**Kick-off: agricultural spreading drone**

A regional farm-services agency is tendering for battery quadcopters that broadcast seed, fertiliser and feed on paddies and slopes where tractors can't go. Village operators fly them and repair them with ordinary hand tools. We plan 3,000 aircraft a year.

What it must do:
- Carry 50 kg of dry grain, 0.5 to 6 mm, in a 70 L hopper, and spread a full load within two minutes.
- Run on 66.6 V, which the agency's chargers already serve. Draw at most 14 kW in loaded hover, and fly five minutes at full load on one pack.
- Weigh no more than 46 kg with its battery and an empty hopper.
- Stand under 1.0 m high, and inside a 3.2 m square ready to fly.
- Fold, without tools and by one person, to stand on a 1.3 m square of pickup bed, blades included.
- Stand fully loaded on a 10 degree side slope, and survive a 2 g landing on one foot.
- Show the pilot how much load is left, what lies ahead and behind, and the ground below.

Battery change and hopper removal for cleaning must need no tools. Fertiliser dust gets everywhere and crews hose the aircraft down, so assume wet, corrosive dirt in every corner. An operator must be able to change a damaged arm without sending the aircraft back. Leave provision for a spray tank later.

We are a metal and plastics parts maker with our own assembly hall. We have no composite lay-up and wind no motors, so anything of that sort comes in as a stock item.

The designer's answer:

The mass budget is 46 kg of aircraft and 50 kg of grain. Each of four rotors then holds 96 × 9.81 / 4 = 235 N in hover. For gusts and hard pull-ups I take twice that, 470 N, as the arm's load case.

Power sets the rotor size. A 1,220 mm rotor needs about 2.13 kW in theory for 235 N, and I expect 2.9 kW at the shaft: 10.7 N m at 2,600 rpm. A 1,000 mm rotor would fold smaller, but its power rises by the ratio of the diameters to 3.5 kW, and the motor I can buy is good for 3.1 kW. So the blades reach 610 mm from the axis. With 2,272 mm between diagonal motors, neighbouring rotors clear each other by about 380 mm and the aircraft spans 2.84 m.

The motor is a bought stator and magnet ring with 11 N m steady and 24 N m peak, driving directly. I house it in a die-cast base and a vented bell. Two 6902 bearings sit under a lip in the base, so thrust goes into metal and not into a press fit. A circlip below holds them when the hub is warm.

**Folding arms that are longer than the frame**

The arm is 749 mm from hinge to motor, and the hinges are only 592 mm apart along the frame. Folding down fails at once: the arm reaches 827 mm past its hinge, and the hinges stand 496 and 620 mm above the ground. Folding sideways on upright hinges in a level frame makes the front and rear arms collide, because both lie along the same line.

So I slope the frame 12 degrees, nose high, which puts the front hinges 123 mm above the rear ones, and lean every hinge 7 degrees. Folded, the front tubes pass some 190 mm above the rear hinges, and the rear tubes as far below the front ones. Open, the front arms fall and the rear arms rise by 63 mm, which brings all four motors within 3 mm of one height. The rotors stand about 5 degrees off upright, at a cost of 0.4 % of lift.

The arm is bought carbon tube, 50 × 2.5 mm. At the socket's mouth it sees 470 N × 0.634 m = 298 N m, or 71 MPa. Aluminium would carry that too, but weighs 0.77 kg an arm against 0.43 kg. At the hinge the moment is 352 N m. The two bushes are 69.5 mm apart, so each takes 5.1 kN, and the 8 mm fitted bolt has 101 MPa in shear.

The lock must hold without tools or rattle. A lever pushes the arm through a link against two set screws and goes 5 degrees past centre. A sprung plunger then drops beside a tooth on the link, so the lever opens only when someone pulls the knob. The set screws take up wear.

**A frame to bolt together**

Two side beams and two crossbeams are 70 × 30 × 2.5 mm box in 6061. A side beam sees the most where the hopper's rear supports stand, 709 mm from the motor: 470 N × 0.709 m = 333 N m, or 41 MPa in its full section. Rivet-nut holes raise that locally, which 6061-T6 can spare. A die-cast A380 hinge block joins each corner, since at this volume one casting can be beam joint, hinge fork and cable port. Its inside corners are the frame's weak spot: I estimate 150 MPa there at peak thrust, close to the alloy's yield, which misses the usual factor of 1.5. The corners must be thickened, which adds mass. By how much, and whether bolts, legs and covers still fit round them, is to be worked out, and the block needs a fatigue test. Sleeves through the beams keep the bolts from crushing them.

The legs are two bent 30 × 2 mm tubes. Each arches up beside the spreader so that grain can fly out under it. With the whole 2 kN of a hard landing on one front foot, the bend ahead of it sees about 218 MPa, bending and compression together, if I ignore the help of the arch. T6 tube yields at about 240.

**Getting grain out evenly**

The hopper is rotation-moulded HDPE, 3 mm thick. The mouth is narrower than the body, so an injection core couldn't come out. It stands on three 50 kg load cells, which can't rock. The front one carries about 21 kg of the full hopper, and 42 kg at 2 g.

Below, a toothed gate with three windows meters the flow over a 240 mm disc at 1,100 rpm. The rated flow of 40 kg a minute needs 0.67 kg/s × 115 rad/s × 0.12² m² = 1.1 N m, and the gear motor gives 1.5. It stands in a cast pod in the hopper's neck, where passing grain cools it. The vanes end 1.4 mm lower than the shroud's rim, so grain leaves under it.

Most spreader parts, the clips and the blades are moulded in PA6-GF30, the shells in PC-ABS, and the gate in acetal. The deeper ones take draft, and holes that cross the mould's opening are drilled in jigs. The metal housings are die-cast, then bored or turned where bearings and tubes fit.

**Current, water and dirt**

At 96 kg each motor takes 52 A in hover, 208 A in all, through a 300 A battery plug. Feeders to the nose run inside the side beams. Each arm's cables run inside its tube, loop round the hinge and end in ring lugs and a plug, so a front arm comes off with its harness. A rear arm doesn't yet, as its signal plug is fitted inside the tail bay.

I don't seal the bays. A seal round that many cables would leak and then hold water. They drain at their lowest edges, the modules are IP67 and the boards are lacquered. Connectors and lugs still live in damp air, and that stays open until the lugs' heating has been measured after wash-downs. A corroded lug can overheat, so each is coated with grease once its screw is tight, and covered with a slit rubber boot that comes with the harness.

**Building and servicing it**

Beams, blocks and skids go together first, then trays, shelves, sensors and boards. The frame's harnesses go in next. Arms come from the bench with motors and cables fitted, and get their lock levers on the aircraft. Covers follow, then the hopper is lowered in and pinned, the spreader comes up from below, and the blades and battery go on last. For cleaning, three pins, four thumb screws and the spreader's plugs free the hopper. The battery lifts out past a thumb catch.

**What the scales do to the check**

Adding up the parts and wiring gives an estimated 49.7 kg, not 46. Loaded, that is 99.7 kg, or 245 N a rotor.

- Mass, 46 kg: missed by about 3.7 kg, to be confirmed by weighing. The pack has 24 Ah, because 30 Ah would take a quarter more cells, about 2.3 kg, for minutes that may not be needed. Castings, beams, shells and hopper must lose the 3.7 kg, and what the hinge blocks gain. Whether their walls can spare that is still to be worked out part by part.
- Payload, 50 kg: missed as a continuous rating. Hover needs 11.1 N m against 11 steady. About 49 kg stays inside it. Whether the motors tolerate a full load while the hopper empties is to be tested. With the mass cut, hover needs 10.7 N m, only 3 % under the rating and worked from the shaft power I expect, so torque and winding temperature need measuring at 96 kg too.
- Hopper, 70 L: met, about 81 L to the brim: 19 in neck and funnel, 25 from there to the shoulder and 37 above.
- 14 kW: missed, with about 14.7 kW at 99.7 kg. The rotors would take 13.9 kW at 96 kg, so the mass cut brings this under the limit on paper, with 0.1 kW left for the electronics. As the losses are estimates, battery current must be measured in a loaded hover.
- Five minutes: not shown yet. The 1.6 kWh pack lasts about 6.5 minutes at 14.7 kW if run flat, and five take 77 % of it. What cold, age and a landing reserve leave must be worked out from its discharge curve. The draw is 221 A at 66.6 V, so I ask for a pack good for 230 steady, but below 64 V the draw passes that, and the rating must rise. In a gust the four controllers can draw 110 A each, so its protection must let 440 A pass for seconds. To be flown.
- 66.6 V: met by the pack's 18 cells of 3.7 V.
- Two minutes to empty: 75 seconds at the rated flow. Flow with each grain is to be tested. So is the shut gate, whose 0.4 mm gap must stay too small for 0.5 mm seed.
- Height: met, 890 mm of 1,000. Open: met, 2.84 m of 3.2 at the widest.
- Folded: met, about 1.1 × 1.1 m of 1.3 × 1.3. The blades must be trailed before the arms swing, and they stick out sideways.
- Folding without tools: met by levers and snap clips. By one person: open, as the effort at lever and clip is to be worked out and tested.
- 10 degree slope: met. The feet reach 248 mm from the centre, good for 15 degrees even with the mass at the very top.
- 2 g on one foot: to be drop-tested. On paper the tube has only about a tenth in hand, and the cast leg sockets and their bolts still need a sum.
- Remaining load: met by the load cells. Obstacles: two radars face ahead and behind, but look 12 and 14 degrees up in hover, so their beams' cover is to be worked out. Ground view: missed. The camera looks level ahead, and its bracket must turn it down.
- Battery and hopper without tools: met, but the spreader must be held as its thumb screws come out, or it drops 43 mm to the ground.
- Arm change with hand tools: met at the front, missed at the rear. A rear arm's signal cable gets its plug inside the tail bay, after passing the port. It must get the front arms' M8 plug, and the tail a socket to match. Where that socket fits on the rear board is to be worked out, and the job is to be tested with operators.
- Wash-down and corrosion: to be tested. The blade bolts and the lock's dowel pins are bare steel and would rust, so they need a coating or a stainless grade first.
- Spray tank: provided for by a hose coupling on the rear left leg and nozzle feet under the motor mounts.

The model below lacks the thicker hinge corners, the lighter parts, the rear arms' M8 plugs with their sockets, the downward camera, the pack's higher current rating and the rustproof bolts and pins; all must be made before release.

design.py (build123d, millimetres) builds the pieces and their assembly, and ends with product, the parts list, where each made piece names the folder of its shop programs. Its other words: bodies: what moves as one, the first standing still; joins: how the copies of a body hold; joints: a tree, each at 0 in the pose drawn; stops: copies that meet at the end of a range; loops: pins that close a linkage; couples: gears, screws, belts and cables; followers: pushed along until they touch; springs: their two ends; order: each copy with the way it comes from, and how far; show: about six seconds of the product at work; limbs: a latch, tab or flap that bends as part of its piece; carries: the load of its use; yearly: how many are made in a year; spec: the ratings, loads, sizes and flows of such a product; drives: what moves each axis; tools: tool points with their payload; balances: it walks, flies, swims or balances; harnesses: wires and cables with their ends, holds and runs, cut to length. Part 1 of 5:

FILE: design.py
"""Folding quadcopter with a 70 L hopper and a centrifugal spreader. The nose points to -x."""
import math
from functools import cache

from build123d import *


CUT, KEEP = Mode.SUBTRACT, Mode.INTERSECT
HERE = Location()
SIDE = Location(Plane.XZ)  # sketch in x and z, depth toward -y
END = Location(Plane.YZ)  # sketch in y and z, depth toward +x
FLIP = Rot(180, 0, 0)
BOTH = (-1, 1)


def sin(a):
    return math.sin(math.radians(a))


def cos(a):
    return math.cos(math.radians(a))


def tan(a):
    return math.tan(math.radians(a))


def swung(x, y, a):
    return x * cos(a) - y * sin(a), x * sin(a) + y * cos(a)


def spot(place, *p):
    return (place * Pos(*p)).position


def way(place, *v):
    return spot(place, *v) - place.position


def rect(x0, x1, y0, y1, r=0):
    return [(x0, y0, r), (x1, y0, r), (x1, y1, r), (x0, y1, r)]


def mirrored(half):
    return [*half, *[(p[0], -p[1], *p[2:]) for p in half[::-1] if p[1]]]


def hole(at, along, d, depth, **more):
    return {"at": list(at), "along": list(along), "d": d, "depth": depth, **more}


def tapped(at, along, m, depth):
    return hole(at, along, round(m - PITCH[m], 1), depth + 4, tap=m, tap_depth=depth + 2)


def nut_seat(at, along):
    return hole(at, along, RIVET_NUT_BODY, 6, countersink=RIVET_NUT_HEAD)


# Standard fasteners
PITCH = {3: 0.5, 4: 0.7, 5: 0.8, 6: 1, 8: 1.25}
CAP_HEAD = {3: 5.5, 4: 7, 5: 8.5, 6: 10, 8: 13}  # ISO 4762
RIVET_NUT_BODY, RIVET_NUT_HEAD, RIVET_NUT_THREAD = 6, 8, (4, 9.5)  # M4, countersunk
INSERT_D = 6  # M5 heat-set insert
NUT = {4: (7, 3.2, 5), 5: (8, 4.7, 6.2), 6: (10, 5.2, 7), 8: (13, 6.8, 9.2)}  # ISO 10511: flats, hexagon, height

# Frame: a ladder of box beams, nose high
FRAME_Z, SLOPE = 558, 12
FRAME = Pos(0, 0, FRAME_Z) * Rot(0, SLOPE, 0)
BEAM_H, BEAM_END = 70, 346
BEAM_W, BEAM_WALL, BEAM_R, BEAM_Y = 30, 2.5, 2, 200
BEAM_FIT, CHANNEL, SIDE_FIT_L, CROSS_FIT_L = 69.4, 69.5, 108, 46  # the beams' ends are milled, and left bare, to slide into the hinge blocks
BEAM_IN, BEAM_OUT, CROSS_X = BEAM_Y - BEAM_W / 2, BEAM_Y + BEAM_W / 2, BEAM_END - BEAM_W / 2
SIDE_BOLT_X, SIDE_BOLT_Y, CROSS_BOLT_Y = (250, 326), 205, (172, 150)
SLEEVE_D, SLEEVE_BORE, SLEEVE_L = 9, 6, BEAM_FIT - 0.05  # keeps a bolt from crushing the beam
SHELF_SCREWS = [(y, 15) for y in (-85, -40, 40, 85)]  # on the crossbeams' outer faces
TRAY_SCREWS = [(y, -22) for y in (-135, 0, 135)]
CELL_BRACKET_SCREWS = [(y, -15) for y in (-14, 14)]  # on their inner faces
BATTERY_CATCH_Y = 80
BATTERY_CATCH_SCREWS = [(BATTERY_CATCH_Y + y, -15) for y in (-8, 8)]
ACCESS_D = 9  # shelf and tray screws are driven through the crossbeam's inner wall

# Arm folds: x away from the frame's middle, y inboard, z along the pivot
FOLD_X, FOLD_Y, FOLD_LEAN = 296, 262, 7
SWEEP, ARM = 46.5, 749
FOLD = 180 - SWEEP
MOTOR_ROLL = math.degrees(math.atan(tan(FOLD_LEAN) * sin(SWEEP)))  # sets the motor upright on its leaning arm
ALONG_BEAM = Rot(0, SLOPE + FOLD_LEAN, 0)
FORK, CHEEK, FLANGE, BACK = 78.2, 6, 5.25, 5
BACK_Y = FOLD_Y - BEAM_OUT
BACK_OUTLINE = [(-39, 60, 3), (85, 48, 3), (85, -48, 3), (34, -58, 3), (-46, -48, 3), (-68, -22, 3)]
BACK_PANEL = [(-44, 34, 2), (-20, 34, 2), (-44, -34, 2), (-53, -34, 2), (-63, -21, 2)]
STOP_Y, STOP_X, STOP_Z, STOP_SCREW_L = 30, (34.6, 44.6), 42, 12  # two set screws, locked a quarter turn (0.2) past touch, preload the lock and take up its wear
FITTED_SHANK, FITTED_THREAD = 90, 9
CHEEK_PLAN = [(-42, 42), (-27, -32, 31), (13, -32, 31), swung(32, STOP_Y, -SWEEP), (*swung(68, STOP_Y, -SWEEP), 11), (81, -16, 11), (82.5, 42)]
FLANGE_END, RUN_OUT_R, TAB_R, FLANGE_ROOT_R = 46, (9, 15), 16, 1  # the arm's moment passes these corners; they clear the tray's and the beam's
FLANGE_PLANS = [[(-55, BACK_Y - 1), (-54, 76, 4), (16, 76, TAB_R), (21, 120, 5), (44.5, 120, 5), (FLANGE_END, BACK_Y, r), (FLANGE_END + r, BACK_Y), (FLANGE_END + r, BACK_Y - 1)]
                for r in RUN_OUT_R]
CABLE_X, CABLE_PORT = 70, 23
CAST_STOCK, CAST_DRAFT = 0.25, 0.6

# Arm socket and lock: x along the arm, y toward the lever
TUBE_D, TUBE_WALL, TUBE_FROM, TUBE_PAST = 50, 2.5, 42, 54
SOCKET_PLAN = [(-27, 0), (-26, -10), (-12, -27), (-10, -33), (39.4, -33), (40, 0), (39.4, 33), (10, 33), (-24, 14)]
SOCKET_BARREL = [(0, 38), (32.5, 38), (29.5, 72), (29.5, 90), (31.5, 93), (31.5, 114), (30.5, 115), (0, 115)]
SOCKET_END, SOCKET_BORE, EAR_Z, EAR = 115, 50.1, 38, 7
TUBE_BOLT_X, TUBE_BOLT_Z = 103, 30.5
PIVOT_D, BUSH_D, BUSH_SEAT, BOLT_SEAT = 8, 10, 16, 12
LEVER_PIVOT, SOCKET_PIN, LEVER_ARM, PAST_CENTRE = (56, 42), (98, 42), 112, 5  # the link is squeezed 0.25 more at dead centre
LUG_PLAN = [(84, 24), (91, 48, 6), (105, 48, 6), (112, 24)]
LEVER_OUTLINE = mirrored([(-12, 38.8, 6), (16, 38.8, 12), (72, 17, 30), (143, 15, 8)])
LEVER_IN, LEVER_OUT, LEVER_WALL = -8, 14, 3
LINK_W, LINK_T, LOCK_PIN, LOCK_PIN_SEAT = 13, 8, 6, 5.97
LEVER_ANGLE = math.degrees(math.atan2(SOCKET_PIN[1] - LEVER_PIVOT[1], SOCKET_PIN[0] - LEVER_PIVOT[0])) - PAST_CENTRE
LEVER = Pos(*LEVER_PIVOT) * Rot(0, 0, LEVER_ANGLE)
KNEE = spot(LEVER, LEVER_ARM, 0, 0)
LINK_L = (KNEE - Vector(SOCKET_PIN)).length
LINK = Location(Plane(SOCKET_PIN, x_dir=KNEE - Vector(SOCKET_PIN), z_dir=(0, 0, 1)))
CATCH_D, CATCH_PITCH, CATCH_PIN, CATCH_TRAVEL, CATCH_THREAD = 8, 1, 4, 4, 15  # index plunger M8 x 1
CATCH_AF, CATCH_HEX, CATCH_KNOB, CATCH_KNOB_H = 10, 5, 18, 17
CATCH_TIP = Pos(57, 12.4) * Rot(0, 0, 30)  # in the lever, x along the plunger; its pin drops under a tooth of the link
CATCH = CATCH_TIP * END * Pos(0, 0, CATCH_TRAVEL + CATCH_THREAD)
BUNG_X, BUNG_L, BUNG_BORE, BUNG_OFFSET = 78, 10, 12, 9  # grips the harness in the tube's root, beside the cross bolt

# Stowage clips
CLIP_X, CLIP_RING, CLIP_EAR, CLIP_DRAFT = 44, 35, 15, 0.6
CLIP = Pos(-282, BACK_Y, 0) * Rot(0, 0, CLIP_DRAFT)
CLIP_LIP, CLIP_WALL, CLIP_BASE_T = 17.3, 5.1, 4.6  # the tube bends the lip back by 7.7, at a strain of 0.8 %
CLIP_TRUSS = [(0, 53.5), (0, 118), (-12, 118), (-58, 26), (-31, 15), (-8.7, 53, 2)]
CLIP_WINDOWS = [[(-1, 59), (-1, 114), (-9.5, 114, 1), (-27.5, 78.5, 0.6), (-10, 58.5, 2)], [(-13.4, 54.5, 0.6), (-29.8, 73.4, 0.6), (-54, 25), (-35, 17.5)]]
CLIP_MOUTH = [(0, 24.9), (-13, 25.5), (-13, 31), (-40, 31), (-40, -CLIP_LIP - 20), (-19.8, -CLIP_LIP), (0, -CLIP_LIP)]  # the free jaw has the lip
CLIP_HORN = [(-20.8, -CLIP_LIP - 0.4), (-42, -35), (-42, -38.6), (-39.5, -39.4), (-17.9, -CLIP_LIP - 4.4)]
CLIP_SCREWS = [(x, z) for x in (CLIP_X - 9, CLIP_X + CLIP_RING + 9) for z in (-27, 27)]

# Propulsion unit: x along the arm, z up the motor's axis, origin on the tube's axis
MOUNT_L, MOUNT_GAP, MOUNT_TOP, MOUNT_SHELF, MOUNT_EAR, MOUNT_PIN_X = 90, 1.2, 37, 4, 4.3, 9
MOUNT_SLEEVE = [(0, -45), (25, -45), (29, -44), (29, -17), (28, -16), (28, 16), (29, 17), (29, 44), (25, 45), (0, 45)]
MOUNT_BOLTS = [(-24, -36), (24, -36)]
MOTOR_SCREWS = [(x, y) for y in (-34, 34) for x in (-26, 26)]
BASE_R, BASE_TOP, BASE_BOSS = 50, 41, 47
HUB_D, HUB_SEAT, HUB_TOP, LIP_D = 36, 58, 78, 24
MOTOR_BEARING, BEARING_Z = (15, 19.2, 28, 7), (41, 68)  # 6902: bore, inner ring, outside, width
LIP_Z, MOTOR_BEARING_SEAT = BEARING_Z[1] + MOTOR_BEARING[3], MOTOR_BEARING[2] - 0.02
SPACER_D, SPACER_BORE, SPACER_L = 27.8, 25, BEARING_Z[1] - BEARING_Z[0] - MOTOR_BEARING[3]
CIRCLIP_T, CIRCLIP_LUG, CIRCLIP_B, CIRCLIP_HOLE, CIRCLIP_GAP = 1.2, 4.8, 2.9, 2, 5.4  # DIN 472 28 x 1.2; holds the bearings up when the warm hub lets go of them
CIRCLIP_GROOVE, CIRCLIP_Z = 29.4, BEARING_Z[0] - 1.3  # groove to DIN 472
SHAFT_COLLAR, SHAFT_FOOT, SHAFT_TOP, SHAFT_TAP, SHAFT_DRILL = 18, 38.5, 90.5, 14, 19
SHAFT_SPACER = MOTOR_BEARING[0] + 0.1, SHAFT_COLLAR, SPACER_L  # takes the shaft screw's force from inner ring to inner ring, past the balls
STATOR_D, STATOR_H, STATOR_Z, SLOTS, POLES, YOKE_D = 111, 22, 57, 36, 42, 126
BELL_D, BELL_FOOT, BELL_TOP, BELL_WALL, BELL_BORE, VENTS = 134, 52, 88, 3, 15.02, 18
CROWN_Z, CROWN_R, VENT = 81, 65.5, rect(53, 72, -6.5, 6.5, 2)
PILOT_D, PILOT_TOP, CLAMP_SEAT_R = 22.98, 91, 31  # turned true to the shaft's bore; they centre the blade clamp
CLAMP_SCREWS = [(x, y) for y in (-13, 13) for x in (-19, 19)]
CLAMP_T, CLAMP_BORE, CLAMP_SINK, BLADE_X, BAR_T = 16, 23, 8, 48, 6
CLAMP_PLAN = mirrored([(-63, 15, 14), (-35, 15, 9), (-27, 21, 6), (27, 21, 6), (35, 15, 9), (63, 15, 14)])
BAR_PLAN = mirrored([(-63, 15, 14), (-38, 15, 12), (-28, 10, 12), (28, 10, 12), (38, 15, 12), (63, 15, 14)])
ROOT_D, ROOT_WEB, ROOT_HUB_D, ROOT_T, ROOT_FLAT, SHIM, BLADE_PIN = 46, 6.2, 23.2, 12, -22.4, 1, 10
BLADE_BUSH_D, BLADE_BUSH_L, BLADE_PIN_SEAT = 16, 11.5, 2.9  # the bolt's shoulder enters the clamp, so that its thread carries no shear
EYE_CORED, EYE_REAMED = 15.7, 15.9  # the bush presses in by 0.1
BLADE_SPRING, BLADE_SPRING_H = (10.2, 20, 0.8), 1.05  # DIN 2093 B 20, 1.35 high when free; two, rim to rim, press on each blade with 540 N
BLADE_Z = BELL_TOP + CLAMP_T + SHIM + ROOT_T / 2
BAR_Z = BLADE_Z + ROOT_T / 2 + SHIM
# At 2600 rpm and 235 N a rotor, a blade pulls 3.5 kN. Its inner third rises along the resultant of pull and lift, so the neck is hardly bent: 27 MPa, and 52 at full speed.
BLADE_ROWS = [  # from the pivot, leading edge, chord, thickness, pitch angle, height of the leading edge
    (3, 20.5, 41, 5.4, 0, -0.5), (22, 21.5, 50, 6.5, 1, -0.15), (55, 24, 62, 6.5, 12, 5.4), (105, 31, 83, 6.5, 17, 11), (165, 33, 88, 6.2, 15, 10.5),
    (260, 29, 77, 4.9, 12, 8.5), (370, 23, 61, 3.9, 10, 4.5), (470, 17, 47, 3.1, 9, -2), (530, 11, 35, 2.6, 8, -11.5), (562, 3, 20, 2.2, 7, -21)]
ROOT_PARTING = BLADE_ROWS[0][-1]
ESC_X, ESC_W, ESC_FOOT, ESC_TOP, ESC_WALL, FIN_H = (-215, -73), 60, 36, 63, 2.5, 7
FIN_Y = range(-24, 25, 8)
COLLAR_X, COLLAR_L, COLLAR_TOP, ESC_EAR = -150, 50, 32.5, 5
TUBE_SLOT = rect(COLLAR_X - 20, COLLAR_X + 20, -13, 13, 9)
COLLAR_SCREWS = [(COLLAR_X + x, y) for x in (-17, 17) for y in (-36, 36)]
ESC_SCREWS = COLLAR_SCREWS + [(-86, -36), (-86, 36)]
PHASE_Z, MODULE_X, MODULE_Z = 46, (-208, -98), 42
THERMAL_PAD_T = 2
MODULE_TOP = ESC_TOP - ESC_WALL - 0.8 * THERMAL_PAD_T  # the housing's screws squeeze the pad by a fifth
PCB, LAMP_D = 1.6, 48
LENS_PROFILE = [(25.25, 45.5), (28, 45.5), (27.7, 58), (25, 58.5), (21, 77, 12), (8, 77), (7, 78), (0, 78), (0, 75.5), (6, 75.5), (7, 74.5), (19, 74.5, 9.5),
                (22.8, TUBE_PAST + PCB), (25.1, TUBE_PAST + PCB)]
LENS_SCREW_X, LENS_EAR_Y, LENS_FLUTES = 38, (29.1, 31.6), 12
CORNERS = [(-1, -1), (1, -1), (1, 1), (-1, 1)]  # front left, rear left, rear right, front right
BLADE_HEADINGS, BLADE_LAGS = (77, 86, -31, 24), (-8, 0, 0, 0)

# Landing gear: the loop lies in a plane that leans inboard
LEG_D, LEG_WALL, LEG_BEND, SKID_Z = 30, 2, 85, 28
TRACK, LEG_LEAN = 472, 6
LOOP_PATH = [(-298, 536), (-622, 0), (-368, 0), (-247, 134), (95, 134), (216, 0), (464, 0), (265, 326), (265, 422)]
LEG_SOCKET_L, LEG_SOCKET_R, LEG_FLANGE, LEG_BORE, LEG_DRAFT = 66, 20, 7, 30.2, 0.75
LEG_BOLT_Z = (-34, -54)
LEG_GUSSETS = {-1: [(-50, 20), (-50, -16), (-17, -64), (17, -64), (40, -34, 40), (42, 36)], 1: [(-42, 30), (-40, -22, 40), (-17, -62), (17, -62), (22, -36), (58, -24), (60, 20)]}
FOOT_X, FOOT_L, FOOT_EAR, FOOT_BOLT_Z = (-437, 285), 50, 6, 24
BAR_D, BAR_WALL, BAR_SHORT = 20, 1.5, 18
TEE_L, TEE_WALL, TEE_GAP, TEE_BRANCH = 66, 3, 0.8, 48
TEE_PLAN = [(-31, -16), (-8, -29, 5), (8, -29, 5), (31, -16), (31, 28, 5), (12, 42), (-6, 42), (-31, 28, 5)]
TEE_BOLTS = [(0, -23), (-19, 25), (22, 25)]

# Shells. A rim is half a plan; a lean belongs to each of its edges
SHELL_WALL, COVER_WALL, SHELL_R = 2.5, 3, 6
NOSE_HALF, TAIL_HALF = 214.1, 213.85  # to the lands for the gates
NOSE_SEAM, NOSE_FLOOR = 680, -102
NOSE = Pos(0, 0, NOSE_SEAM)
NOSE_RIM = [(-559, 0), (-480, 118), (-392, 213), (-170, 213)]
NOSE_RIDGE, NOSE_GABLE = [(-546, 736), (-452, 765), (-363, 783), (-279, 797)], 19
NOSE_NOTCH = mirrored([(-291, 82, 10), (-152, 233), (-100, 233)])
NOSE_SCREWS = [(-528, s * 28) for s in BOTH] + [(-405, s * 186) for s in BOTH]
AERIAL_X, AERIAL_Y, AERIAL_TOP = -293, 170, 770
TAIL = FRAME * Pos(BEAM_END, 0, 47) * Rot(0, 1.5, 0)
TAIL_RIM = [(-220, 213), (52, 213), (120, 112), (171, 0)]
TAIL_FLOOR = [(460, 380), (338, 368)]
TAIL_RIDGE = [(165, 556), (179, 604), (217, 626), (290, 640), (333, 640), (482, 570)]
TAIL_SCREWS = [(148, s * 28) for s in BOTH] + [(62, s * 181) for s in BOTH]
GROMMET_HOLE, LEAD_HOLE, BEAM_PORT_Y = 16, 10, 197.5
FEEDER_Z, TRUNK_Z, BEAM_LEAD = {-1: 0, 1: -21}, {-1: 21, 1: 0}, (150, 5)  # in the side beams, at nose and tail
CELL_PORTS, CELL_PORT_Z = (-130, -50, 130), -58

# Sheet brackets and what they carry
SHEET, SHELF_T, SHELF_RISE, CELL_RISE, LEDGE_DROP = 2, 3, 25, 16, 37.5
SHELF_SIZE, CELL_SHELF_SIZE, LEDGE_SIZE = (200, 96, 34), (76, 43, 35), (120, 36, 48)  # width, length, leg
SENSOR_W, SENSOR_SCREW_Y = 70, 22  # between the cheeks
BRACKET_PORT = 14  # clears the tray's grommet
FRONT_BRACKET = FRAME * Pos(-451, 0, NOSE_FLOOR)
CAMERA_BRACKET = FRAME * Pos(-395, 0, NOSE_FLOOR)
TAIL_PITCH = math.degrees(math.atan2(TAIL_FLOOR[0][1] - TAIL_FLOOR[1][1], TAIL_FLOOR[0][0] - TAIL_FLOOR[1][0]))
REAR_BRACKET = Pos(TAIL_FLOOR[1][0], 0, TAIL_FLOOR[1][1]) * Rot(0, -TAIL_PITCH, 0) * Pos(79, 0, 0)
DRAINS, DRAIN_Y = {-1: FRAME * Pos(-BEAM_END - 9, 0, NOSE_FLOOR), 1: REAR_BRACKET * Pos(-94, 0, 0)}, 45  # at the trays' lowest edges
SENSORS = {  # the bracket's place, its cheek below the bend, the sensor's place in it, the lead's hole
    "front": (FRONT_BRACKET, [(35, -8), (14, -53, 3), (3, -53, 3), (1, -33, 2), (-35, -33, 2), (-35, -8)], Pos(-23, 0, -20), 6),
    "camera": (CAMERA_BRACKET, [(17, -8), (32, -51, 3), (-18, -62, 3), (-17, -8)], Pos(4, 0, -48) * Rot(0, 90 - SLOPE, 0), 0),
    "rear": (REAR_BRACKET, [(37, -8), (45, -59, 3), (6, -59, 6), (-4, -22, 4), (-37, -12, 2), (-37, -8)], Pos(26, 0, -40) * Rot(0, -8, 0) * Rot(0, 0, 180), -14)}
SENSOR_PITCH, RADAR_T, RADAR_H = 12, 26, 30
FRONT_BOARD, FRONT_BOARD_AT = (72, 52), (-391, 89.5, 572)
FRONT_BOARD_HOLES = [(x, y) for x in (-25, 25) for y in (-21, 1)]
REAR_BOARD, STANDOFF = (80, 176), 10
REAR_BOARD_X, PLUG_X, PLUG, PLUG_BLADES = 46, -24, (22, 72, 34), [5.5 * (n - 4.5) for n in range(10)]
PLUG_PINS, PLUG_EAR_Y, PLUG_EAR_T, PLUG_BODY_Z = [(0, 31), (0, 33.5)], 48, 4, 20  # the pins are the pack's CAN
PLUG_GASKET_T, SOCKET_FLOAT, SOCKET_Z = 4, 1.2, (22, 39)
REAR_BOARD_HOLES = [(x, s * PLUG_EAR_Y) for x in (PLUG_X, 34) for s in BOTH]
BLADE_SLOT, PIN_HOLE = (14.5, 1.8), 1.2
TERMINAL_H, LUG_T = 6, 1.2  # M5 terminals for the power leads' ring lugs
TERMINAL_PINS = [(4.435 * i, 4.435 * j) for i in (-1, 0, 1) for j in (-1, 0, 1) if i or j]
FRONT_TERMINALS = [(x, 17.5) for x in (-25.5, -8.5, 8.5, 25.5)]  # in pairs: minus, plus
REAR_TERMINALS = [(x, s * 78) for s in BOTH for x in (-31, -14, 3, 20)]
BUS_X, BUS_Y = 23, {"J6": -24, "J7": -10, "J8": 4, "J9": 18, "J10": 35}  # pin 1 of the sealed signal sockets on the rear board
VOLTS, MOTOR_AMPS, PHASE_AMPS, SPREADER_AMPS, AUX_AMPS = 66.6, 52, 68, 2.8, 1  # in loaded hover: 10.7 N m at 2600 rpm, 85 % from battery to shaft
FRONT_SHELF = FRAME * Pos(-BEAM_END - SHELL_WALL, 0, SHELF_SCREWS[0][1] - SHELF_RISE) * Rot(0, 180 - SLOPE, 0)
REAR_SHELF = FRAME * Pos(BEAM_END + SHELL_WALL, 0, SHELF_SCREWS[0][1] + SHELF_RISE) * Rot(0, -SLOPE, 0)
CELL_SHELF = FRAME * Pos(BEAM_W - BEAM_END, 0, CELL_BRACKET_SCREWS[0][1] + CELL_RISE) * Rot(0, -SLOPE, 0)
BATTERY_LEDGE = FRAME * Pos(BEAM_END - BEAM_W, 0, CELL_BRACKET_SCREWS[0][1] - LEDGE_DROP) * Rot(0, 180 - SLOPE, 0)
POWER_BOARD = REAR_SHELF * Pos(REAR_BOARD_X, 0, STANDOFF)
FRONT_BOARDS = [Pos(FRONT_BOARD_AT[0], s * FRONT_BOARD_AT[1], FRONT_BOARD_AT[2]) * Rot(0, 0, 90 - 90 * s) for s in BOTH]
DECK_Z, MODULE_H = FRONT_SHELF.position.Z + SHELF_T, 18
AVIONICS = {  # place on the shelf, size, and sealed M8 sockets (x, y, pins)
    "Flight controller": ((-396, 0), (72, 96, 24), [(-24, -32, 5), (-24, 0, 4), (-24, 32, 5), (0, -28, 4), (0, 28, 4), (24, -32, 4), (24, 0, 6), (24, 24, 4)]),
    "Power module": ((-416, -76), (36, 44, MODULE_H), [(8, -6, 4)]),
    "Weighing module": ((-376, -76), (36, 44, MODULE_H), [(-9, -12, 4), (9, -12, 4), (-9, 12, 4), (9, 12, 4)]),
    "Receiver": ((-416, 76), (36, 44, MODULE_H), [(9, -4, 4), (-9, -12, 4)]),
    "RTK module": ((-376, 76), (36, 44, MODULE_H), [(0, -4, 4)])}
AERIAL_SOCKETS, AERIAL_L, LINK_AERIAL_L = [(-3, 14), (11, 14)], 42, 60

# Battery and its rails
BATTERY_X, BATTERY_W, BATTERY_Z = (177, 296), 316, (BATTERY_LEDGE.position.Z + SHELF_T, 600)
BATTERY_NOSE, NOSE_W, NOSE_FOOT = 390, 100, 558
RAIL_X, RAIL_TOP, RAIL_WALL, RAIL_DEPTH = (182, 224), 540, 3, BEAM_IN - BATTERY_W / 2 - 0.4
RAIL_FLARE, RAIL_MOUTH = 5, 20  # the mouth leads the pack in both ways
RAIL_SCREWS = [(203, 492), (203, 528)]
BATTERY_CATCH, BATTERY_CATCH_W, BATTERY_CATCH_T = Pos(BATTERY_X[1], BATTERY_CATCH_Y, BATTERY_Z[1]) * SIDE, 30, 4.2  # holds 400 N; a thumb frees it with 17 N
BATTERY_LIP = [(-7, 0), (0, 0), (0, 1.1)]  # on the pack's rear edge: a pull draws the hook in
BATTERY_HOOK = [(4.8, -1), (4.8, 24), (1, 24), (0.2, 14), (-6, 2.4), (-6, 0.4), (0.5, 1.5)]

# Weighing pads
PAD_X, PAD_L, PAD_W, PAD_TOP, PAD_WALL = 92, 60, 30, 595, 4
CELL_T, CELL_H, CELL_PITCH, FRONT_CELL_X = 10, 28, 44, 31
CELL_PILOT, CELL_EYE, KEEPER_D, KEEPER_Z = 14, 8, 6, 7  # a pin through seat and pilot holds the hopper down; it is loose in the eye, and takes no weight
SEAT_L, SEAT_Y, SEAT_T, SEAT_HOLE, SEAT_SCREWS = 49.5, (-11, 14), 16, CELL_PILOT + 1.5, [(-19, 8), (19, 8)]  # spreads a cell's force and takes its pilot
PAD_SCREW_X, PAD_SINK = (74, 92), 8.5
CELLS = [Pos(PAD_X, s * BEAM_Y, PAD_TOP) for s in BOTH] + [CELL_SHELF * Pos(FRONT_CELL_X, 0, 0) * Rot(0, 0, -90)]
SEATS = [cell * Pos(0, 0, CELL_H) * Rot(0, 0, a) for cell, a in zip(CELLS, (0, 180, 0))]

# Hopper
HOPPER_WALL, HOPPER_R, HOPPER_TOP, SPOUT_X = 3, 10, 881, -73
UPPER_PLAN = [(-262, 0), (-262, 110), (-167, 214), (130, 214), (160, 172), (160, 0)]
LOWER_PLAN = [(-256, 0), (-256, 100), (-178, 175), (123, 175), (156, 138), (156, 0)]
MOUTH_PLAN = [(-245, 0), (-245, 112), (-180, 188), (68, 188), (129, 124), (129, 0)]
MOUTH_R, NECK_R, SPIGOT_R, SPIGOT_Z = 22, 110, 86, 169
LAND_R, LAND_Z, NECK_GASKET_T = 92, 192, 4  # the neck gasket lies under this land
MOUTH_LIP, OUTLET_R = 12, 79
HATCH, HATCH_PLAN, HATCH_T, HATCH_D = Pos(SPOUT_X - NECK_R, 0, 251) * Rot(0, 0, 180) * END, rect(-32, 32, -31, 31, 6), 2, 30  # for clearing the neck
HATCH_SCREWS = [(x, y) for x in (-24, 24) for y in (-24, 24)]
SEAT_Z, LUG_Z = (seat.position.Z + SEAT_T for seat in SEATS[1:])
SHOULDER_Z, SEAT_ROOM = 627, [(20, 615), (64, SEAT_Z, 10), (200, SEAT_Z), (200, 600)]
GROOVE_X, GROOVE_W, GROOVE_DEPTH = -10, 32, 4
SPOUT = Pos(SPOUT_X, 0, 0)

# Rim, lid and latch
RIM_Z, RIM_T, RIM_PLAY = (839, 857.5), 5.5, 2  # the play takes the hopper's scatter; the rim's sides spring to bring four tabs onto its wall
RIM_RIB_X, RIM_RIB_W = (-90, -20), 2.4  # its sides bear on the hopper beside the sight windows
LID_Z, LID_OUT, LID_WALL, LID_DRAFT, LID_OPEN = (858, 888), 9, 2.5, 2, 215.3  # open, it lies on the tail cover
LID_PIVOT, LID_HINGE_Y, LID_PIN = (148, 848), 70, 4
LID_RIB_Y = (-90, 0, 90)
LATCH_PIVOT, LATCH_W, LEDGE_Z = (-261, 838), 16, 862
LATCH_OUTLINE = [  # a heel that stops it, a hook with a ramp on top for the shutting lid and one below that draws it down, and a thumb tab
    (4.3, -11.3), (5, -1), (5, 4.5, 2), (-3, 5.5), (-3, 24), (1.2, 24), (5, 26), (5, 26.8), (-3.6, 31.6), (-7, 36), (-10, 35), (-5.9, 27.6), (-6.6, -0.5), (-19, -3), (-18, -6), (-8, -4), (-0.6, -4.8), (0.5, -11.5)]
LATCH_PEG, LATCH_PEG_D, LATCH_LUGS = (-12, -3.2), 2.8, (10.3, -10.3, -21.8)
LATCH_CORE, LATCH_CORE_D = (-2.4, 27.8), 2.6  # cores out the hook
SPRING_WIRE, SPRING_R, SPRING_COILS, SPRING_PITCH, SPRING_LEG, SPRING_Z = 0.9, 2.7, 6, 0.95, 14, -13.1
SPRING_LEGS, SPRING_PRELOAD = (36.4, 11.9), 45  # they slope down under the peg and the rim; the tab then frees the lid at 4 N
RIM_SCREW_Y, RIM_SCREW_Z, RIM_EYE = 50, 832, (136.5, 826.5)
GASKET_T, GASKET_EDGES = 6.4, (-4, -14)  # closed-cell EPDM, 20 kPa at a quarter squeeze, as are the other gaskets

# Spreader, about the spout's axis
COLLAR_R, COLLAR_Z, DECK_TOP = 90, (162, LAND_Z - 0.7 * NECK_GASKET_T), 171
KNOB_Z, KNOB_ANGLES, KNOB_SEAT = 179, range(65, 360, 90), 93
POST_R, POST_D = 101, 10
POSTS = [swung(POST_R, 0, a) for a in range(0, 360, 90)]
POD_R, POD_TOP = 27, 300
POD_PAD_T, POD_PAD_Z, POD_PAD_GAP = 6, (210, 258), 50  # thermal pad round the motor, open by that angle for its lead
DECK_PORT_X, LEAD_NOTCH_Y, LEAD_NOTCH = 21.3, -12, 5  # the gear motor's lead leaves under a spoke
POD_SCREWS = [swung(32, 0, a) for a in (60, 180, 300)]
GEAR_MOTOR_SCREWS = [swung(14, 0, a) for a in range(45, 360, 90)]  # 36 mm planetary gear motor: M3 on a 28 circle
FLOOR_Z, FLOOR_T, BOSS_D, BOSS_Z = 124, 3, 27, (104, 139)
DISC_BEARING, DISC_BEARING_Z, SEAL = (10, 12.9, 19, 5), (104, 127), (12, 22, 7)  # 6800 and its lip seal
DISC_BEARING_SEAT = DISC_BEARING[2] - 0.06
SPINDLE_SPACER = DISC_BEARING[0] + 0.1, 12.8, DISC_BEARING_Z[1] - DISC_BEARING_Z[0] - DISC_BEARING[3]  # between the inner rings, and under the lower one
WINDOW_R, WINDOW_ANGLE, GATE_OPEN, GATE_Z, GATE_T = (36, 76), 48, 55, 120.5, 3.2
MODULE, GATE_TEETH, PINION_TEETH, SECTOR_TEETH, BACKLASH = 1.5, 120, 28, 24, 0.15
SERVO_ANGLE, SERVO_Z, SERVO_EAR = 45, 138, 2.5
PINION = Rot(0, 0, SERVO_ANGLE) * Pos(MODULE * (GATE_TEETH + PINION_TEETH) / 2, 0, 0)
SERVO = PINION * Pos(0, 0, SERVO_Z) * Rot(0, 0, -90) * FLIP
SERVO_HOLES = [(x, y) for x in (-34.85, 14.65) for y in (-5, 5)]  # standard servo ears
SHROUD_ROOF, SHROUD_WALL, SHROUD_RIM, SHROUD_BORE_R = 101, 2.5, 68, 121.5
SHROUD_TOP = SHROUD_ROOF + SHROUD_WALL
SHROUD_PROFILE = [(SHROUD_BORE_R, SHROUD_ROOF - SHROUD_WALL), (143.5, SHROUD_ROOF - SHROUD_WALL), (204.5, SHROUD_RIM), (206.5, SHROUD_RIM), (206.4, SHROUD_RIM + 1.8),
                  (144, SHROUD_ROOF), (SHROUD_BORE_R, SHROUD_ROOF)]
SHROUD_PLATE_R, SHROUD_SCREWS = 134, [swung(127, 0, a) for a in range(35, 360, 60)]
DISC_R, DISC_Z, DISC_T, VANES = 120, 58.5, 2.5, 6
VANE_PROFILE = [(0, 76), (84, 76), (DISC_R, SHROUD_RIM - 2)]  # the vanes end lower than the shroud's rim, so the grain flies out under it
HUB_WASHER_T, HUB_RECESS_R, SKIRT_R, SKIRT_Z = 2, 10, 26, 43
DISC_HUB = 62, DISC_BEARING_Z[0] - SPINDLE_SPACER[2] - HUB_WASHER_T
SPINDLE_Z, COUPLING_D, COUPLING_Z, SPINDLE_FLAT = (49, 166), 18, 140, 4.1
AGITATOR_D, AGITATOR_L, AGITATOR_Z, SET_SCREW_Z = 4, 80, 144, 159
DRIVER_AT, DRIVER_SCREW_Y = Pos(SPOUT_X + NECK_R, 0, 252), 24
MOTOR_SOCKET, SERVO_SOCKET = (7, -20, -22), (7, 20, -22)
SPREADER_PLUG = DRIVER_AT * Pos(18.5, 0, -4) * Rot(0, 42, 0)


# Features. Those that take a mode work on the part being built.

def sketch(points):
    """A face through the corners; a third number rounds that corner."""
    face = Face(Wire.make_polygon([p[:2] for p in points]))
    for x, y, r in (p for p in points if len(p) > 2 and p[2]):
        face = face.fillet_2d(r, [face.vertices().sort_by_distance((x, y, 0))[0]])
    return face


def grown(points, by):
    """The same outline, moved outward."""
    pts = [Vector(*p[:2]) for p in points]
    hand = math.copysign(1, sum(a.cross(b).Z for a, b in zip(pts, pts[1:] + pts[:1])))
    out = []
    for p, a, b, c in zip(points, pts[-1:] + pts, pts, pts[1:] + pts[:1]):
        u, v = (b - a).normalized(), (c - b).normalized()
        q = b + (u + v).cross(Vector(0, 0, hand)) * (by / (1 + u.dot(v)))
        r = max(p[2] + by * math.copysign(1, hand * u.cross(v).Z), 0.8) if len(p) > 2 and p[2] else 0
        out.append((q.X, q.Y, r))
    return out


def prism(points, z0, z1, draft=0, on=HERE):
    """The outline at z0, drawn to z1 and narrowing by the draft."""
    solid = Solid.extrude(Pos(0, 0, z0) * sketch(points), (0, 0, z1 - z0))
    if draft:
        sides = [f for f in solid.faces() if abs(f.normal_at().Z) < 1e-6]
        solid = solid.draft(sides, Plane((0, 0, z0), z_dir=(0, 0, z1 - z0)), draft)
    return on * solid


def pad(points, z0, z1, draft=0, on=HERE, mode=Mode.ADD):
    if draft:
        add(prism(points, z0, z1, draft, on), mode=mode)
    else:
        extrude(on * Pos(0, 0, z0) * sketch(points), z1 - z0, dir=way(on, 0, 0, 1), mode=mode)


def turned(profile, on=HERE, mode=Mode.ADD):
    """Revolves (radius, z) corners about z."""
    revolve(on * SIDE * sketch(profile), Axis.Z.located(on), mode=mode)


def bosses(places, d, z0, z1, draft=0, on=HERE, mode=Mode.ADD):
    """Round bosses, or cored holes, d across at z0 and narrowing toward z1."""
    h, planes = abs(z1 - z0), [Plane((x, y, z0), z_dir=(0, 0, z1 - z0)) for x, y in places]
    add([on * (Solid.make_cone(d / 2, d / 2 - h * tan(draft), h, p) if draft else Solid.make_cylinder(d / 2, h, p)) for p in planes], mode=mode)


def boss(d, z0, z1, draft=0, on=HERE, mode=Mode.ADD):
    bosses([(0, 0)], d, z0, z1, draft, on, mode)


def drill(holes):
    """Holes, each to its own depth; threads are plain, at their major diameter."""
    for h in holes:
        on = Location(Plane(h["at"], z_dir=h["along"]))
        boss(h.get("ream", h["d"]), -1, h["depth"], on=on, mode=CUT)
        if "tap" in h:
            boss(h["tap"], -1, h["tap_depth"], on=on, mode=CUT)
        if "countersink" in h:
            boss(h["countersink"], 0, h["d"] / 2, 45, on, CUT)


def web(plan, z0, z1, root, tip, draft, on=HERE):
    """A plate that stands out along y: z0 to z1 thick at its tip, thicker by the draft toward its root."""
    more = abs(tip - root) * tan(draft)
    wedge = prism([(root, z0 - more), (tip, z0), (tip, z1), (root, z1 + more)], -300, 300, on=END)
    add(on * (prism(plan, z0 - 5, z1 + 5) & wedge).solid())


def walls(plan, z, leans, on=HERE):
    """Facets through the edges of a half plan at height z; a positive lean tips the facet's face upward."""
    heights = z if isinstance(z, tuple) else [z] * len(leans)
    facets = []
    for a, b, height, lean in zip(plan, plan[1:], heights, leans):
        n = Vector(a[1] - b[1], b[0] - a[0]).normalized() * cos(lean)
        facets.append((spot(on, *a, height), way(on, n.X, n.Y, sin(lean))))
    return facets


def roofs(line, gable=0):
    """Facets through a line in the side view, facing to its left, and falling outboard by the gable angle."""
    return [(Vector(a[0], 0, a[1]), Vector(a[1] - b[1], abs(b[0] - a[0]) * tan(gable), b[0] - a[0])) for a, b in zip(line, line[1:])]


def facet(place, at, out):
    return spot(place, *at), way(place, *out)


def faceted(facets, r, inset=0, symmetric=True, notch=None):
    """The body behind all facets and their mirror images, with edges of radius r; with an inset, the room in a wall that thick."""
    solid = Solid.make_box(1400, 700, 1000, Plane((-700, -350, 0)))
    for at, out in facets:
        for s in BOTH if symmetric and abs(out.Y) > 1e-6 else (1,):
            solid = solid.split(Plane((at.X, s * at.Y, at.Z), z_dir=(out.X, s * out.Y, out.Z)).offset(-r), Keep.BOTTOM)
    if notch:
        solid -= prism(grown(notch, r), -350, 350, on=SIDE)
    return solid.solid().offset_3d([], r - inset, kind=Kind.ARC)


def creases(part, z0, z1, angle):
    """The edges between two heights where faces meet at more than the angle."""
    normals = {}
    for face in part.faces():
        for edge in face.edges().filter_by_position(Axis.Z, z0, z1):
            normals.setdefault(edge, []).append(face.normal_at(edge @ 0.5))
    return [edge for edge, n in normals.items() if n[0].get_angle(n[-1]) > angle]


def other_hand(part, about=Plane.XZ):
    with BuildPart() as twin:
        mirror(part, about)
    return twin.part


def teeth(count, numbers):
    """Edges of involute teeth, 20 degrees, with the roots between them; tooth 0 points along x."""
    pitch_r = MODULE * count / 2
    base, root, tip = pitch_r * cos(20), pitch_r - 1.25 * MODULE, pitch_r + MODULE

    def half_width(r):
        roll = math.acos(min(base / r, 1))
        return math.degrees((math.pi * MODULE / 2 - BACKLASH) / (2 * pitch_r) + tan(20) - math.radians(20) - math.tan(roll) + roll)

    radii = [root + (tip - root) * k / 4 for k in range(5)]
    flanks = [Edge.make_spline([Vector(swung(r, 0, 360 * n / count + s * half_width(r))) for r in radii[::-s]]) for n in numbers for s in BOTH]
    return flanks + [Edge.make_line(a @ 1, b @ 0) for a, b in zip(flanks, flanks[1:])], flanks[0] @ 0, flanks[-1] @ 1


# Frame

def sleeve_seats(places):
    """A sleeve is pressed through both walls of a beam."""
    return [hole((x, y, BEAM_FIT / 2), (0, 0, -1), SLEEVE_D - 0.2, BEAM_H + 4, ream=SLEEVE_D - 0.06) for x, y in places]


def side_beam_holes(s):
    """s is -1 for the left beam, whose outer face looks to -y."""
    top, rails = BEAM_H / 2, [spot(FRAME.inverse(), x, 0, z) for x, z in RAIL_SCREWS]
    return (sleeve_seats([(e * x, s * (SIDE_BOLT_Y - BEAM_Y)) for e in BOTH for x in SIDE_BOLT_X])
            + [nut_seat((e * x, s * BEAM_W / 2, e * z), (0, -s, 0)) for e in BOTH for x, z in CLIP_SCREWS]
            + [nut_seat((p.X, -s * BEAM_W / 2, p.Z), (0, s, 0)) for p in rails]
            + [nut_seat((x, 0, top), (0, 0, -1)) for x in PAD_SCREW_X]
            + [hole((*BEAM_LEAD, -top), (0, 0, 1), LEAD_HOLE, BEAM_WALL + 4)] * (s > 0))


def box_beam(half, fit_length, on, holes):
    with BuildPart() as beam:
        with BuildSketch(Plane(on)):
            RectangleRounded(BEAM_W, BEAM_H, BEAM_R)
            Rectangle(BEAM_W - 2 * BEAM_WALL, BEAM_H - 2 * BEAM_WALL, mode=CUT)
        extrude(amount=half, both=True)
        for e, s in CORNERS:
            pad(rect(-BEAM_W, BEAM_W, s * BEAM_FIT / 2, s * BEAM_H), e * (half - fit_length), e * half, on=on, mode=CUT)
        drill(holes)
    return beam.part


def make_left_beam():
    return box_beam(BEAM_END, SIDE_FIT_L, END, side_beam_holes(-1))


def make_right_beam():
    return box_beam(BEAM_END, SIDE_FIT_L, END, side_beam_holes(1))


CROSSBEAM_HOLES = (sleeve_seats([(0, s * y) for s in BOTH for y in CROSS_BOLT_Y])
                   + [hole((-BEAM_W / 2, y, z), (1, 0, 0), d, depth) for y, z in SHELF_SCREWS + TRAY_SCREWS for d, depth in ((4.5, BEAM_W + 3), (ACCESS_D, 7))]
                   + [nut_seat((-BEAM_W / 2, y, z), (1, 0, 0)) for y, z in CELL_BRACKET_SCREWS + BATTERY_CATCH_SCREWS])


def make_crossbeam():
    return box_beam(BEAM_IN, CROSS_FIT_L, SIDE, CROSSBEAM_HOLES)


def make_frame_sleeve():
    return ring(SLEEVE_BORE, SLEEVE_D, 0, SLEEVE_L)


FRAME_BOLTS = [(x, SIDE_BOLT_Y) for x in SIDE_BOLT_X] + [(CROSS_X, y) for y in CROSS_BOLT_Y]
BLOCK_TOP, FORK_TOP = CHANNEL / 2 + FLANGE, FORK / 2 + CHEEK
BLOCK_HOLES = ([hole(spot(ALONG_BEAM, x - FOLD_X, FOLD_Y - y, s * BLOCK_TOP), way(ALONG_BEAM, 0, 0, -s), 5.5, FLANGE + 3) for s in BOTH for x, y in FRAME_BOLTS]
               + [hole((*swung(*LEVER_PIVOT, -SWEEP), s * FORK_TOP), (0, 0, -s), 5.8, CHEEK + 4, ream=LOCK_PIN + 0.05) for s in BOTH]
               + [hole((0, 0, FORK_TOP), (0, 0, -1), 7.8, 2 * FORK_TOP + 4, ream=PIVOT_D + 0.05)])


@cache
def make_hinge_block_a(cast=False):
    """Rear left and front left: a channel round the beams' corner, and a fork for the arm."""
    stock, draft = (CAST_STOCK, CAST_DRAFT) if cast else (0, 0)
    with BuildPart() as block:
        pad(BACK_OUTLINE, -BACK_Y, BACK - BACK_Y, 1, SIDE)
        pad(BACK_PANEL, BACK - BACK_Y, BACK - BACK_Y - 1.2, 5, SIDE, CUT)
        bosses([(CABLE_X, 0)], CABLE_PORT, -BACK_Y, BACK - BACK_Y, -3, SIDE, CUT)
        for z in (-FORK_TOP, FORK / 2):
            web(CHEEK_PLAN, z - stock, z + CHEEK + stock, BACK_Y - BACK, -33, draft)
        for plan, z in zip(FLANGE_PLANS, (-BLOCK_TOP, CHANNEL / 2)):
            web(plan, z - CAST_STOCK, z + FLANGE + CAST_STOCK, BACK_Y - 1, 121, CAST_DRAFT, ALONG_BEAM)
        if not cast:
            for z0, z1 in ((-BEAM_H, -BLOCK_TOP), (-CHANNEL / 2, CHANNEL / 2), (BLOCK_TOP, BEAM_H)):
                pad(rect(BACK_Y, 130, z0, z1, FLANGE_ROOT_R), -100, 100, on=ALONG_BEAM * END, mode=CUT)
            drill(BLOCK_HOLES)
    return block.part


def make_hinge_block_b(cast=False):
    return other_hand(make_hinge_block_a(cast))


CLIP_TO_BEAM = CLIP.inverse() * ALONG_BEAM * Pos(-FOLD_X, BACK_Y, 0)
CLIP_HOLES = [hole(spot(CLIP_TO_BEAM, x, 0, z), way(CLIP_TO_BEAM, 0, -1, 0), 4.5, 7) for x, z in CLIP_SCREWS]


def clip_base_t(x):
    return CLIP_BASE_T - max(x - CLIP_X, 0) * tan(1.3)


def behind_clip_face():
    return prism([(22, 60), (101, 60), *[(x, -clip_base_t(x)) for x in (101, CLIP_X, 22)]], -42, 42, on=CLIP_TO_BEAM)


@cache
def make_left_stowage_clip(moulded=False):
    ring, x0, x1 = [(-BACK_Y - 0.3, 0)], CLIP_X - CLIP_EAR, CLIP_X + CLIP_RING + CLIP_EAR
    with BuildPart() as clip:
        pad(CLIP_TRUSS, 0, 100, CLIP_DRAFT, END)
        for window in CLIP_WINDOWS:
            pad(window, 0, 101, -CLIP_DRAFT, END, CUT)
        bosses(ring, TUBE_D + 2 * CLIP_WALL, 0, 100, CLIP_DRAFT, END)
        bosses(ring, TUBE_D, 0, 101, -CLIP_DRAFT, END, CUT)
        pad([(y - BACK_Y, z) for y, z in CLIP_MOUTH], 0, 101, -CLIP_DRAFT, END, CUT)
        pad([(y - BACK_Y, z) for y, z in CLIP_HORN], 0, 100, CLIP_DRAFT, END)
        pad(rect(CLIP_X, CLIP_X + CLIP_RING, -150, BEAM_H / 2 - 0.3), 2, 100, on=CLIP_TO_BEAM * SIDE, mode=KEEP)
        add(prism(rect(x0, x1, -BEAM_H / 2, BEAM_H / 2, 4), CLIP_BASE_T + 1, 0, 1, CLIP_TO_BEAM * SIDE) & behind_clip_face())
        if not moulded:
            drill(CLIP_HOLES)
    return clip.part


def make_right_stowage_clip(moulded=False):
    return other_hand(make_left_stowage_clip(moulded))


def make_battery_rail():
    """Back on z = 0, foot at y = 0: a channel for the battery's tongue, with a ledge under it."""
    half, high = (RAIL_X[1] - RAIL_X[0]) / 2, RAIL_TOP - BATTERY_Z[0]

    def flared(w, foot, r):
        side = [(w, foot, r), (w, high - RAIL_MOUTH), (w + RAIL_FLARE, high)]
        return side + [(-p[0], *p[1:]) for p in side[::-1]]

    channel = flared(half - 3.6, 0, 1)
    with BuildPart() as rail:
        pad(flared(half, -4.5, 2), 0, RAIL_DEPTH, 1)
        pad([*channel[:3], (0, high + 9), *channel[3:]], RAIL_WALL, RAIL_DEPTH + 1, -0.6, mode=CUT)
        pad([(high - RAIL_MOUTH, RAIL_DEPTH), (high, RAIL_DEPTH), (high, RAIL_DEPTH - RAIL_FLARE)], -2 * half, 2 * half, on=END, mode=CUT)
        bosses([(0, z - BATTERY_Z[0]) for _, z in RAIL_SCREWS], 4.5, 0, RAIL_WALL, -1, mode=CUT)
    return rail.part


CATCH_FOOT = BATTERY_CATCH.inverse() * FRAME * Pos(BEAM_END - BEAM_W, 0, 0)
BATTERY_CATCH_HOLES = [hole(spot(CATCH_FOOT, 0, y, z), way(CATCH_FOOT, -1, 0, 0), 4.5, 7) for y, z in BATTERY_CATCH_SCREWS]


def make_battery_catch(moulded=False):
    """A spring arm on the rear crossbeam. The pack pushes its hook aside, which then snaps over the pack's edge."""
    t = BATTERY_CATCH_T
    foot = [(*tuple(spot(CATCH_FOOT, x, 0, z))[:2], r) for x, z, r in ((-t, -4, 20), (-t, -27, 1), (0, -27, 0), (0, -3.4, 20 + t))]
    with BuildPart() as catch:
        for s in BOTH:
            pad(foot + BATTERY_HOOK, 0, s * BATTERY_CATCH_W / 2, 0.55)
            bosses([(0.3, 5.6)], 2, 0, s * BATTERY_CATCH_W / 2, -1, mode=CUT)  # coring
        if not moulded:
            drill(BATTERY_CATCH_HOLES)
    return catch.part


def beam_top(x):
    return FRAME_Z + BEAM_H / 2 / cos(SLOPE) - x * tan(SLOPE)


PAD = Pos(PAD_X, 0, PAD_TOP)
PAD_SECTION = [(s * PAD_L / 2, beam_top(PAD_X + s * PAD_L / 2) - PAD_TOP, 1) for s in BOTH] + [(PAD_L / 2, 0, 1), (-PAD_L / 2, 0, 1)]

PAD_PANEL, PAD_PANEL_DEPTH = [(x, z, 4.8) for x, z, _ in grown(PAD_SECTION, -3)], 1.5
PAD_TO_FRAME = PAD.inverse() * FRAME
PAD_HOLES = ([tapped((s * CELL_PITCH / 2, 0, 0), (0, 0, -1), 4, round(PAD_TOP - beam_top(PAD_X + s * CELL_PITCH / 2))) for s in BOTH]
             + [hole(spot(PAD_TO_FRAME, x, 0, BEAM_H / 2), way(FRAME, 0, 0, 1), 4.5, PAD_WALL + 2) for x in PAD_SCREW_X])


def make_weighing_pad():
    with BuildPart() as wedge:
        pad(PAD_SECTION, -PAD_W / 2, PAD_W / 2, on=SIDE)
        for s in BOTH:
            pad(PAD_PANEL, s * PAD_W / 2, s * (PAD_W / 2 - PAD_PANEL_DEPTH), on=SIDE, mode=CUT)
        bosses([(x, 0) for x in PAD_SCREW_X], PAD_SINK, BEAM_H / 2 + PAD_WALL, BEAM_H, on=PAD_TO_FRAME, mode=CUT)
        drill(PAD_HOLES)
    return wedge.part


# Arm root and lock

SOCKET_MOUTH = rect(-40, STOP_X[0] - 0.6, EAR - EAR_Z, EAR_Z - EAR, 3)
STOP_FACE = STOP_Y - 1
STOP_EARS = mirrored([(STOP_X[0], STOP_Z + 5.3), (STOP_X[1], STOP_Z + 5.3), (STOP_X[1], STOP_Z - 2.5), (40.3, STOP_Z - 6)])
STOP_SCREWS = [Pos(sum(STOP_X) / 2, STOP_Y - STOP_SCREW_L, s * STOP_Z) * SIDE for s in BOTH]
STOP_HOLES = [hole((p.position.X, STOP_FACE, p.position.Z), (0, -1, 0), 4.2, STOP_FACE + 3, tap=5, tap_depth=STOP_SCREW_L + 3) for p in STOP_SCREWS]  # the key goes in from behind


def make_arm_socket(cast=False):
    roof = EAR_Z + 0.6
    with BuildPart() as socket:
        pad(SOCKET_PLAN, -roof - 1, roof + 1)
        pad(mirrored([(-34, roof - 0.6), (0, roof), (34, roof - 0.6)]), -30, 45, on=END, mode=KEEP)
        pad(STOP_EARS, 0, -STOP_FACE, CAST_DRAFT, SIDE)
        turned(SOCKET_BARREL, END)
        for z in (-LINK_T / 2 - 6, LINK_T / 2 + 0.6):
            web(LUG_PLAN, z, z + 5.4, 24, 49, 1)
        pad(SOCKET_MOUTH, 28, -34, -1, SIDE, CUT)
        boss(TUBE_D - 8, TUBE_FROM + 1, 30, 3, END, CUT)
        if cast:
            boss(SOCKET_BORE - 0.6, SOCKET_END, TUBE_FROM + 0.4, 0.7, END, CUT)
        else:
            turned([(0, TUBE_FROM), (SOCKET_BORE / 2, TUBE_FROM), (SOCKET_BORE / 2, SOCKET_END - 0.8), (SOCKET_BORE / 2 + 0.8, SOCKET_END), (0, SOCKET_END)], END, CUT)
            for s in BOTH:
                boss(BUSH_SEAT, s * EAR_Z, s * 50, mode=CUT)
                bosses([(TUBE_BOLT_X, 0)], BOLT_SEAT, s * TUBE_BOLT_Z, s * 50, mode=CUT)
            for place, d in (((0, 0), BUSH_D), ((TUBE_BOLT_X, 0), 5.5), (SOCKET_PIN, LOCK_PIN_SEAT)):
                with Locations(place):
                    Hole(d / 2)
            drill(STOP_HOLES)
    return socket.part


LEVER_HOLES = [hole((0, 0, FORK / 2), (0, 0, -1), 5.8, FORK + 2.5, ream=6.1), hole((LEVER_ARM, 0, 16), (0, 0, -1), 5.8, 36, ream=LOCK_PIN_SEAT),
               hole(CATCH.position, way(CATCH, 0, 0, -1), CATCH_D - 1, CATCH_THREAD + 6, tap=CATCH_D, pitch=1, tap_depth=CATCH_THREAD + 2)]


def at_catch(along, across, on=HERE):
    p = spot(on * CATCH_TIP, along, across, 0)
    return p.X, p.Y


def catch_hood(section, half, draft):
    """A rib on the lever's back, by its side view, or the pocket in it."""
    return prism(section, -20, 20) & prism(rect(0, LEVER_ARM, -half, half), -10, -30, draft, SIDE)


CATCH_SEAT, CATCH_GRIP = CATCH_TRAVEL + CATCH_THREAD, 9.5
CATCH_BOSS = [(30, LEVER_OUT - 1), (51, 25), at_catch(CATCH_SEAT, 7), at_catch(CATCH_SEAT, -10)]
CATCH_POCKET = [(32, LEVER_OUT - LEVER_WALL - 1), (52, 21.8), at_catch(CATCH_SEAT - CATCH_GRIP, 7.5), at_catch(CATCH_SEAT - CATCH_GRIP, -8)]


def make_lock_lever(cast=False):
    with BuildPart() as lever:
        pad(LEVER_OUTLINE, -LEVER_IN, -LEVER_OUT, 1.5, SIDE)
        fillet(lever.faces().sort_by(Axis.Y)[-1].edges(), 3)
        pad(grown(LEVER_OUTLINE, -LEVER_WALL - 0.5), -LEVER_IN, LEVER_WALL - LEVER_OUT, 2, SIDE, CUT)
        for s in BOTH:  # ribs carry the knee pin close to the link
            pad(rect(LEVER_ARM - 14, LEVER_ARM + 10, s * (LINK_T / 2 + 0.3), s * (LINK_T / 2 + 4.3)), LEVER_WALL - LEVER_OUT, -LEVER_IN - 1, 1, SIDE)
        add(catch_hood(CATCH_BOSS, 6.8, 2))
        add(catch_hood(CATCH_POCKET, LINK_T / 2 + 1, 2.5), mode=CUT)
        boss(TUBE_D, 150, 220, on=LEVER.inverse() * END, mode=CUT)  # the tip lies on the tube, past centre
        if not cast:
            drill(LEVER_HOLES)
    return lever.part


LINK_TOOTH = [at_catch(*p, LINK.inverse() * LEVER) for p in ((-0.7, -2), (-0.7, CATCH_PIN / 2 + 0.25), (CATCH_TRAVEL - 0.6, CATCH_PIN / 2 + 0.25), (CATCH_TRAVEL - 0.6, 6))]
LINK_PLAN = [*rect(-LINK_W / 2, LINK_L + LINK_W / 2, -LINK_W / 2, LINK_W / 2, LINK_W / 2 - 0.05)[:3], (LINK_TOOTH[0][0], LINK_W / 2), *LINK_TOOTH[1:], (-LINK_W / 2, 3.8, 6)]
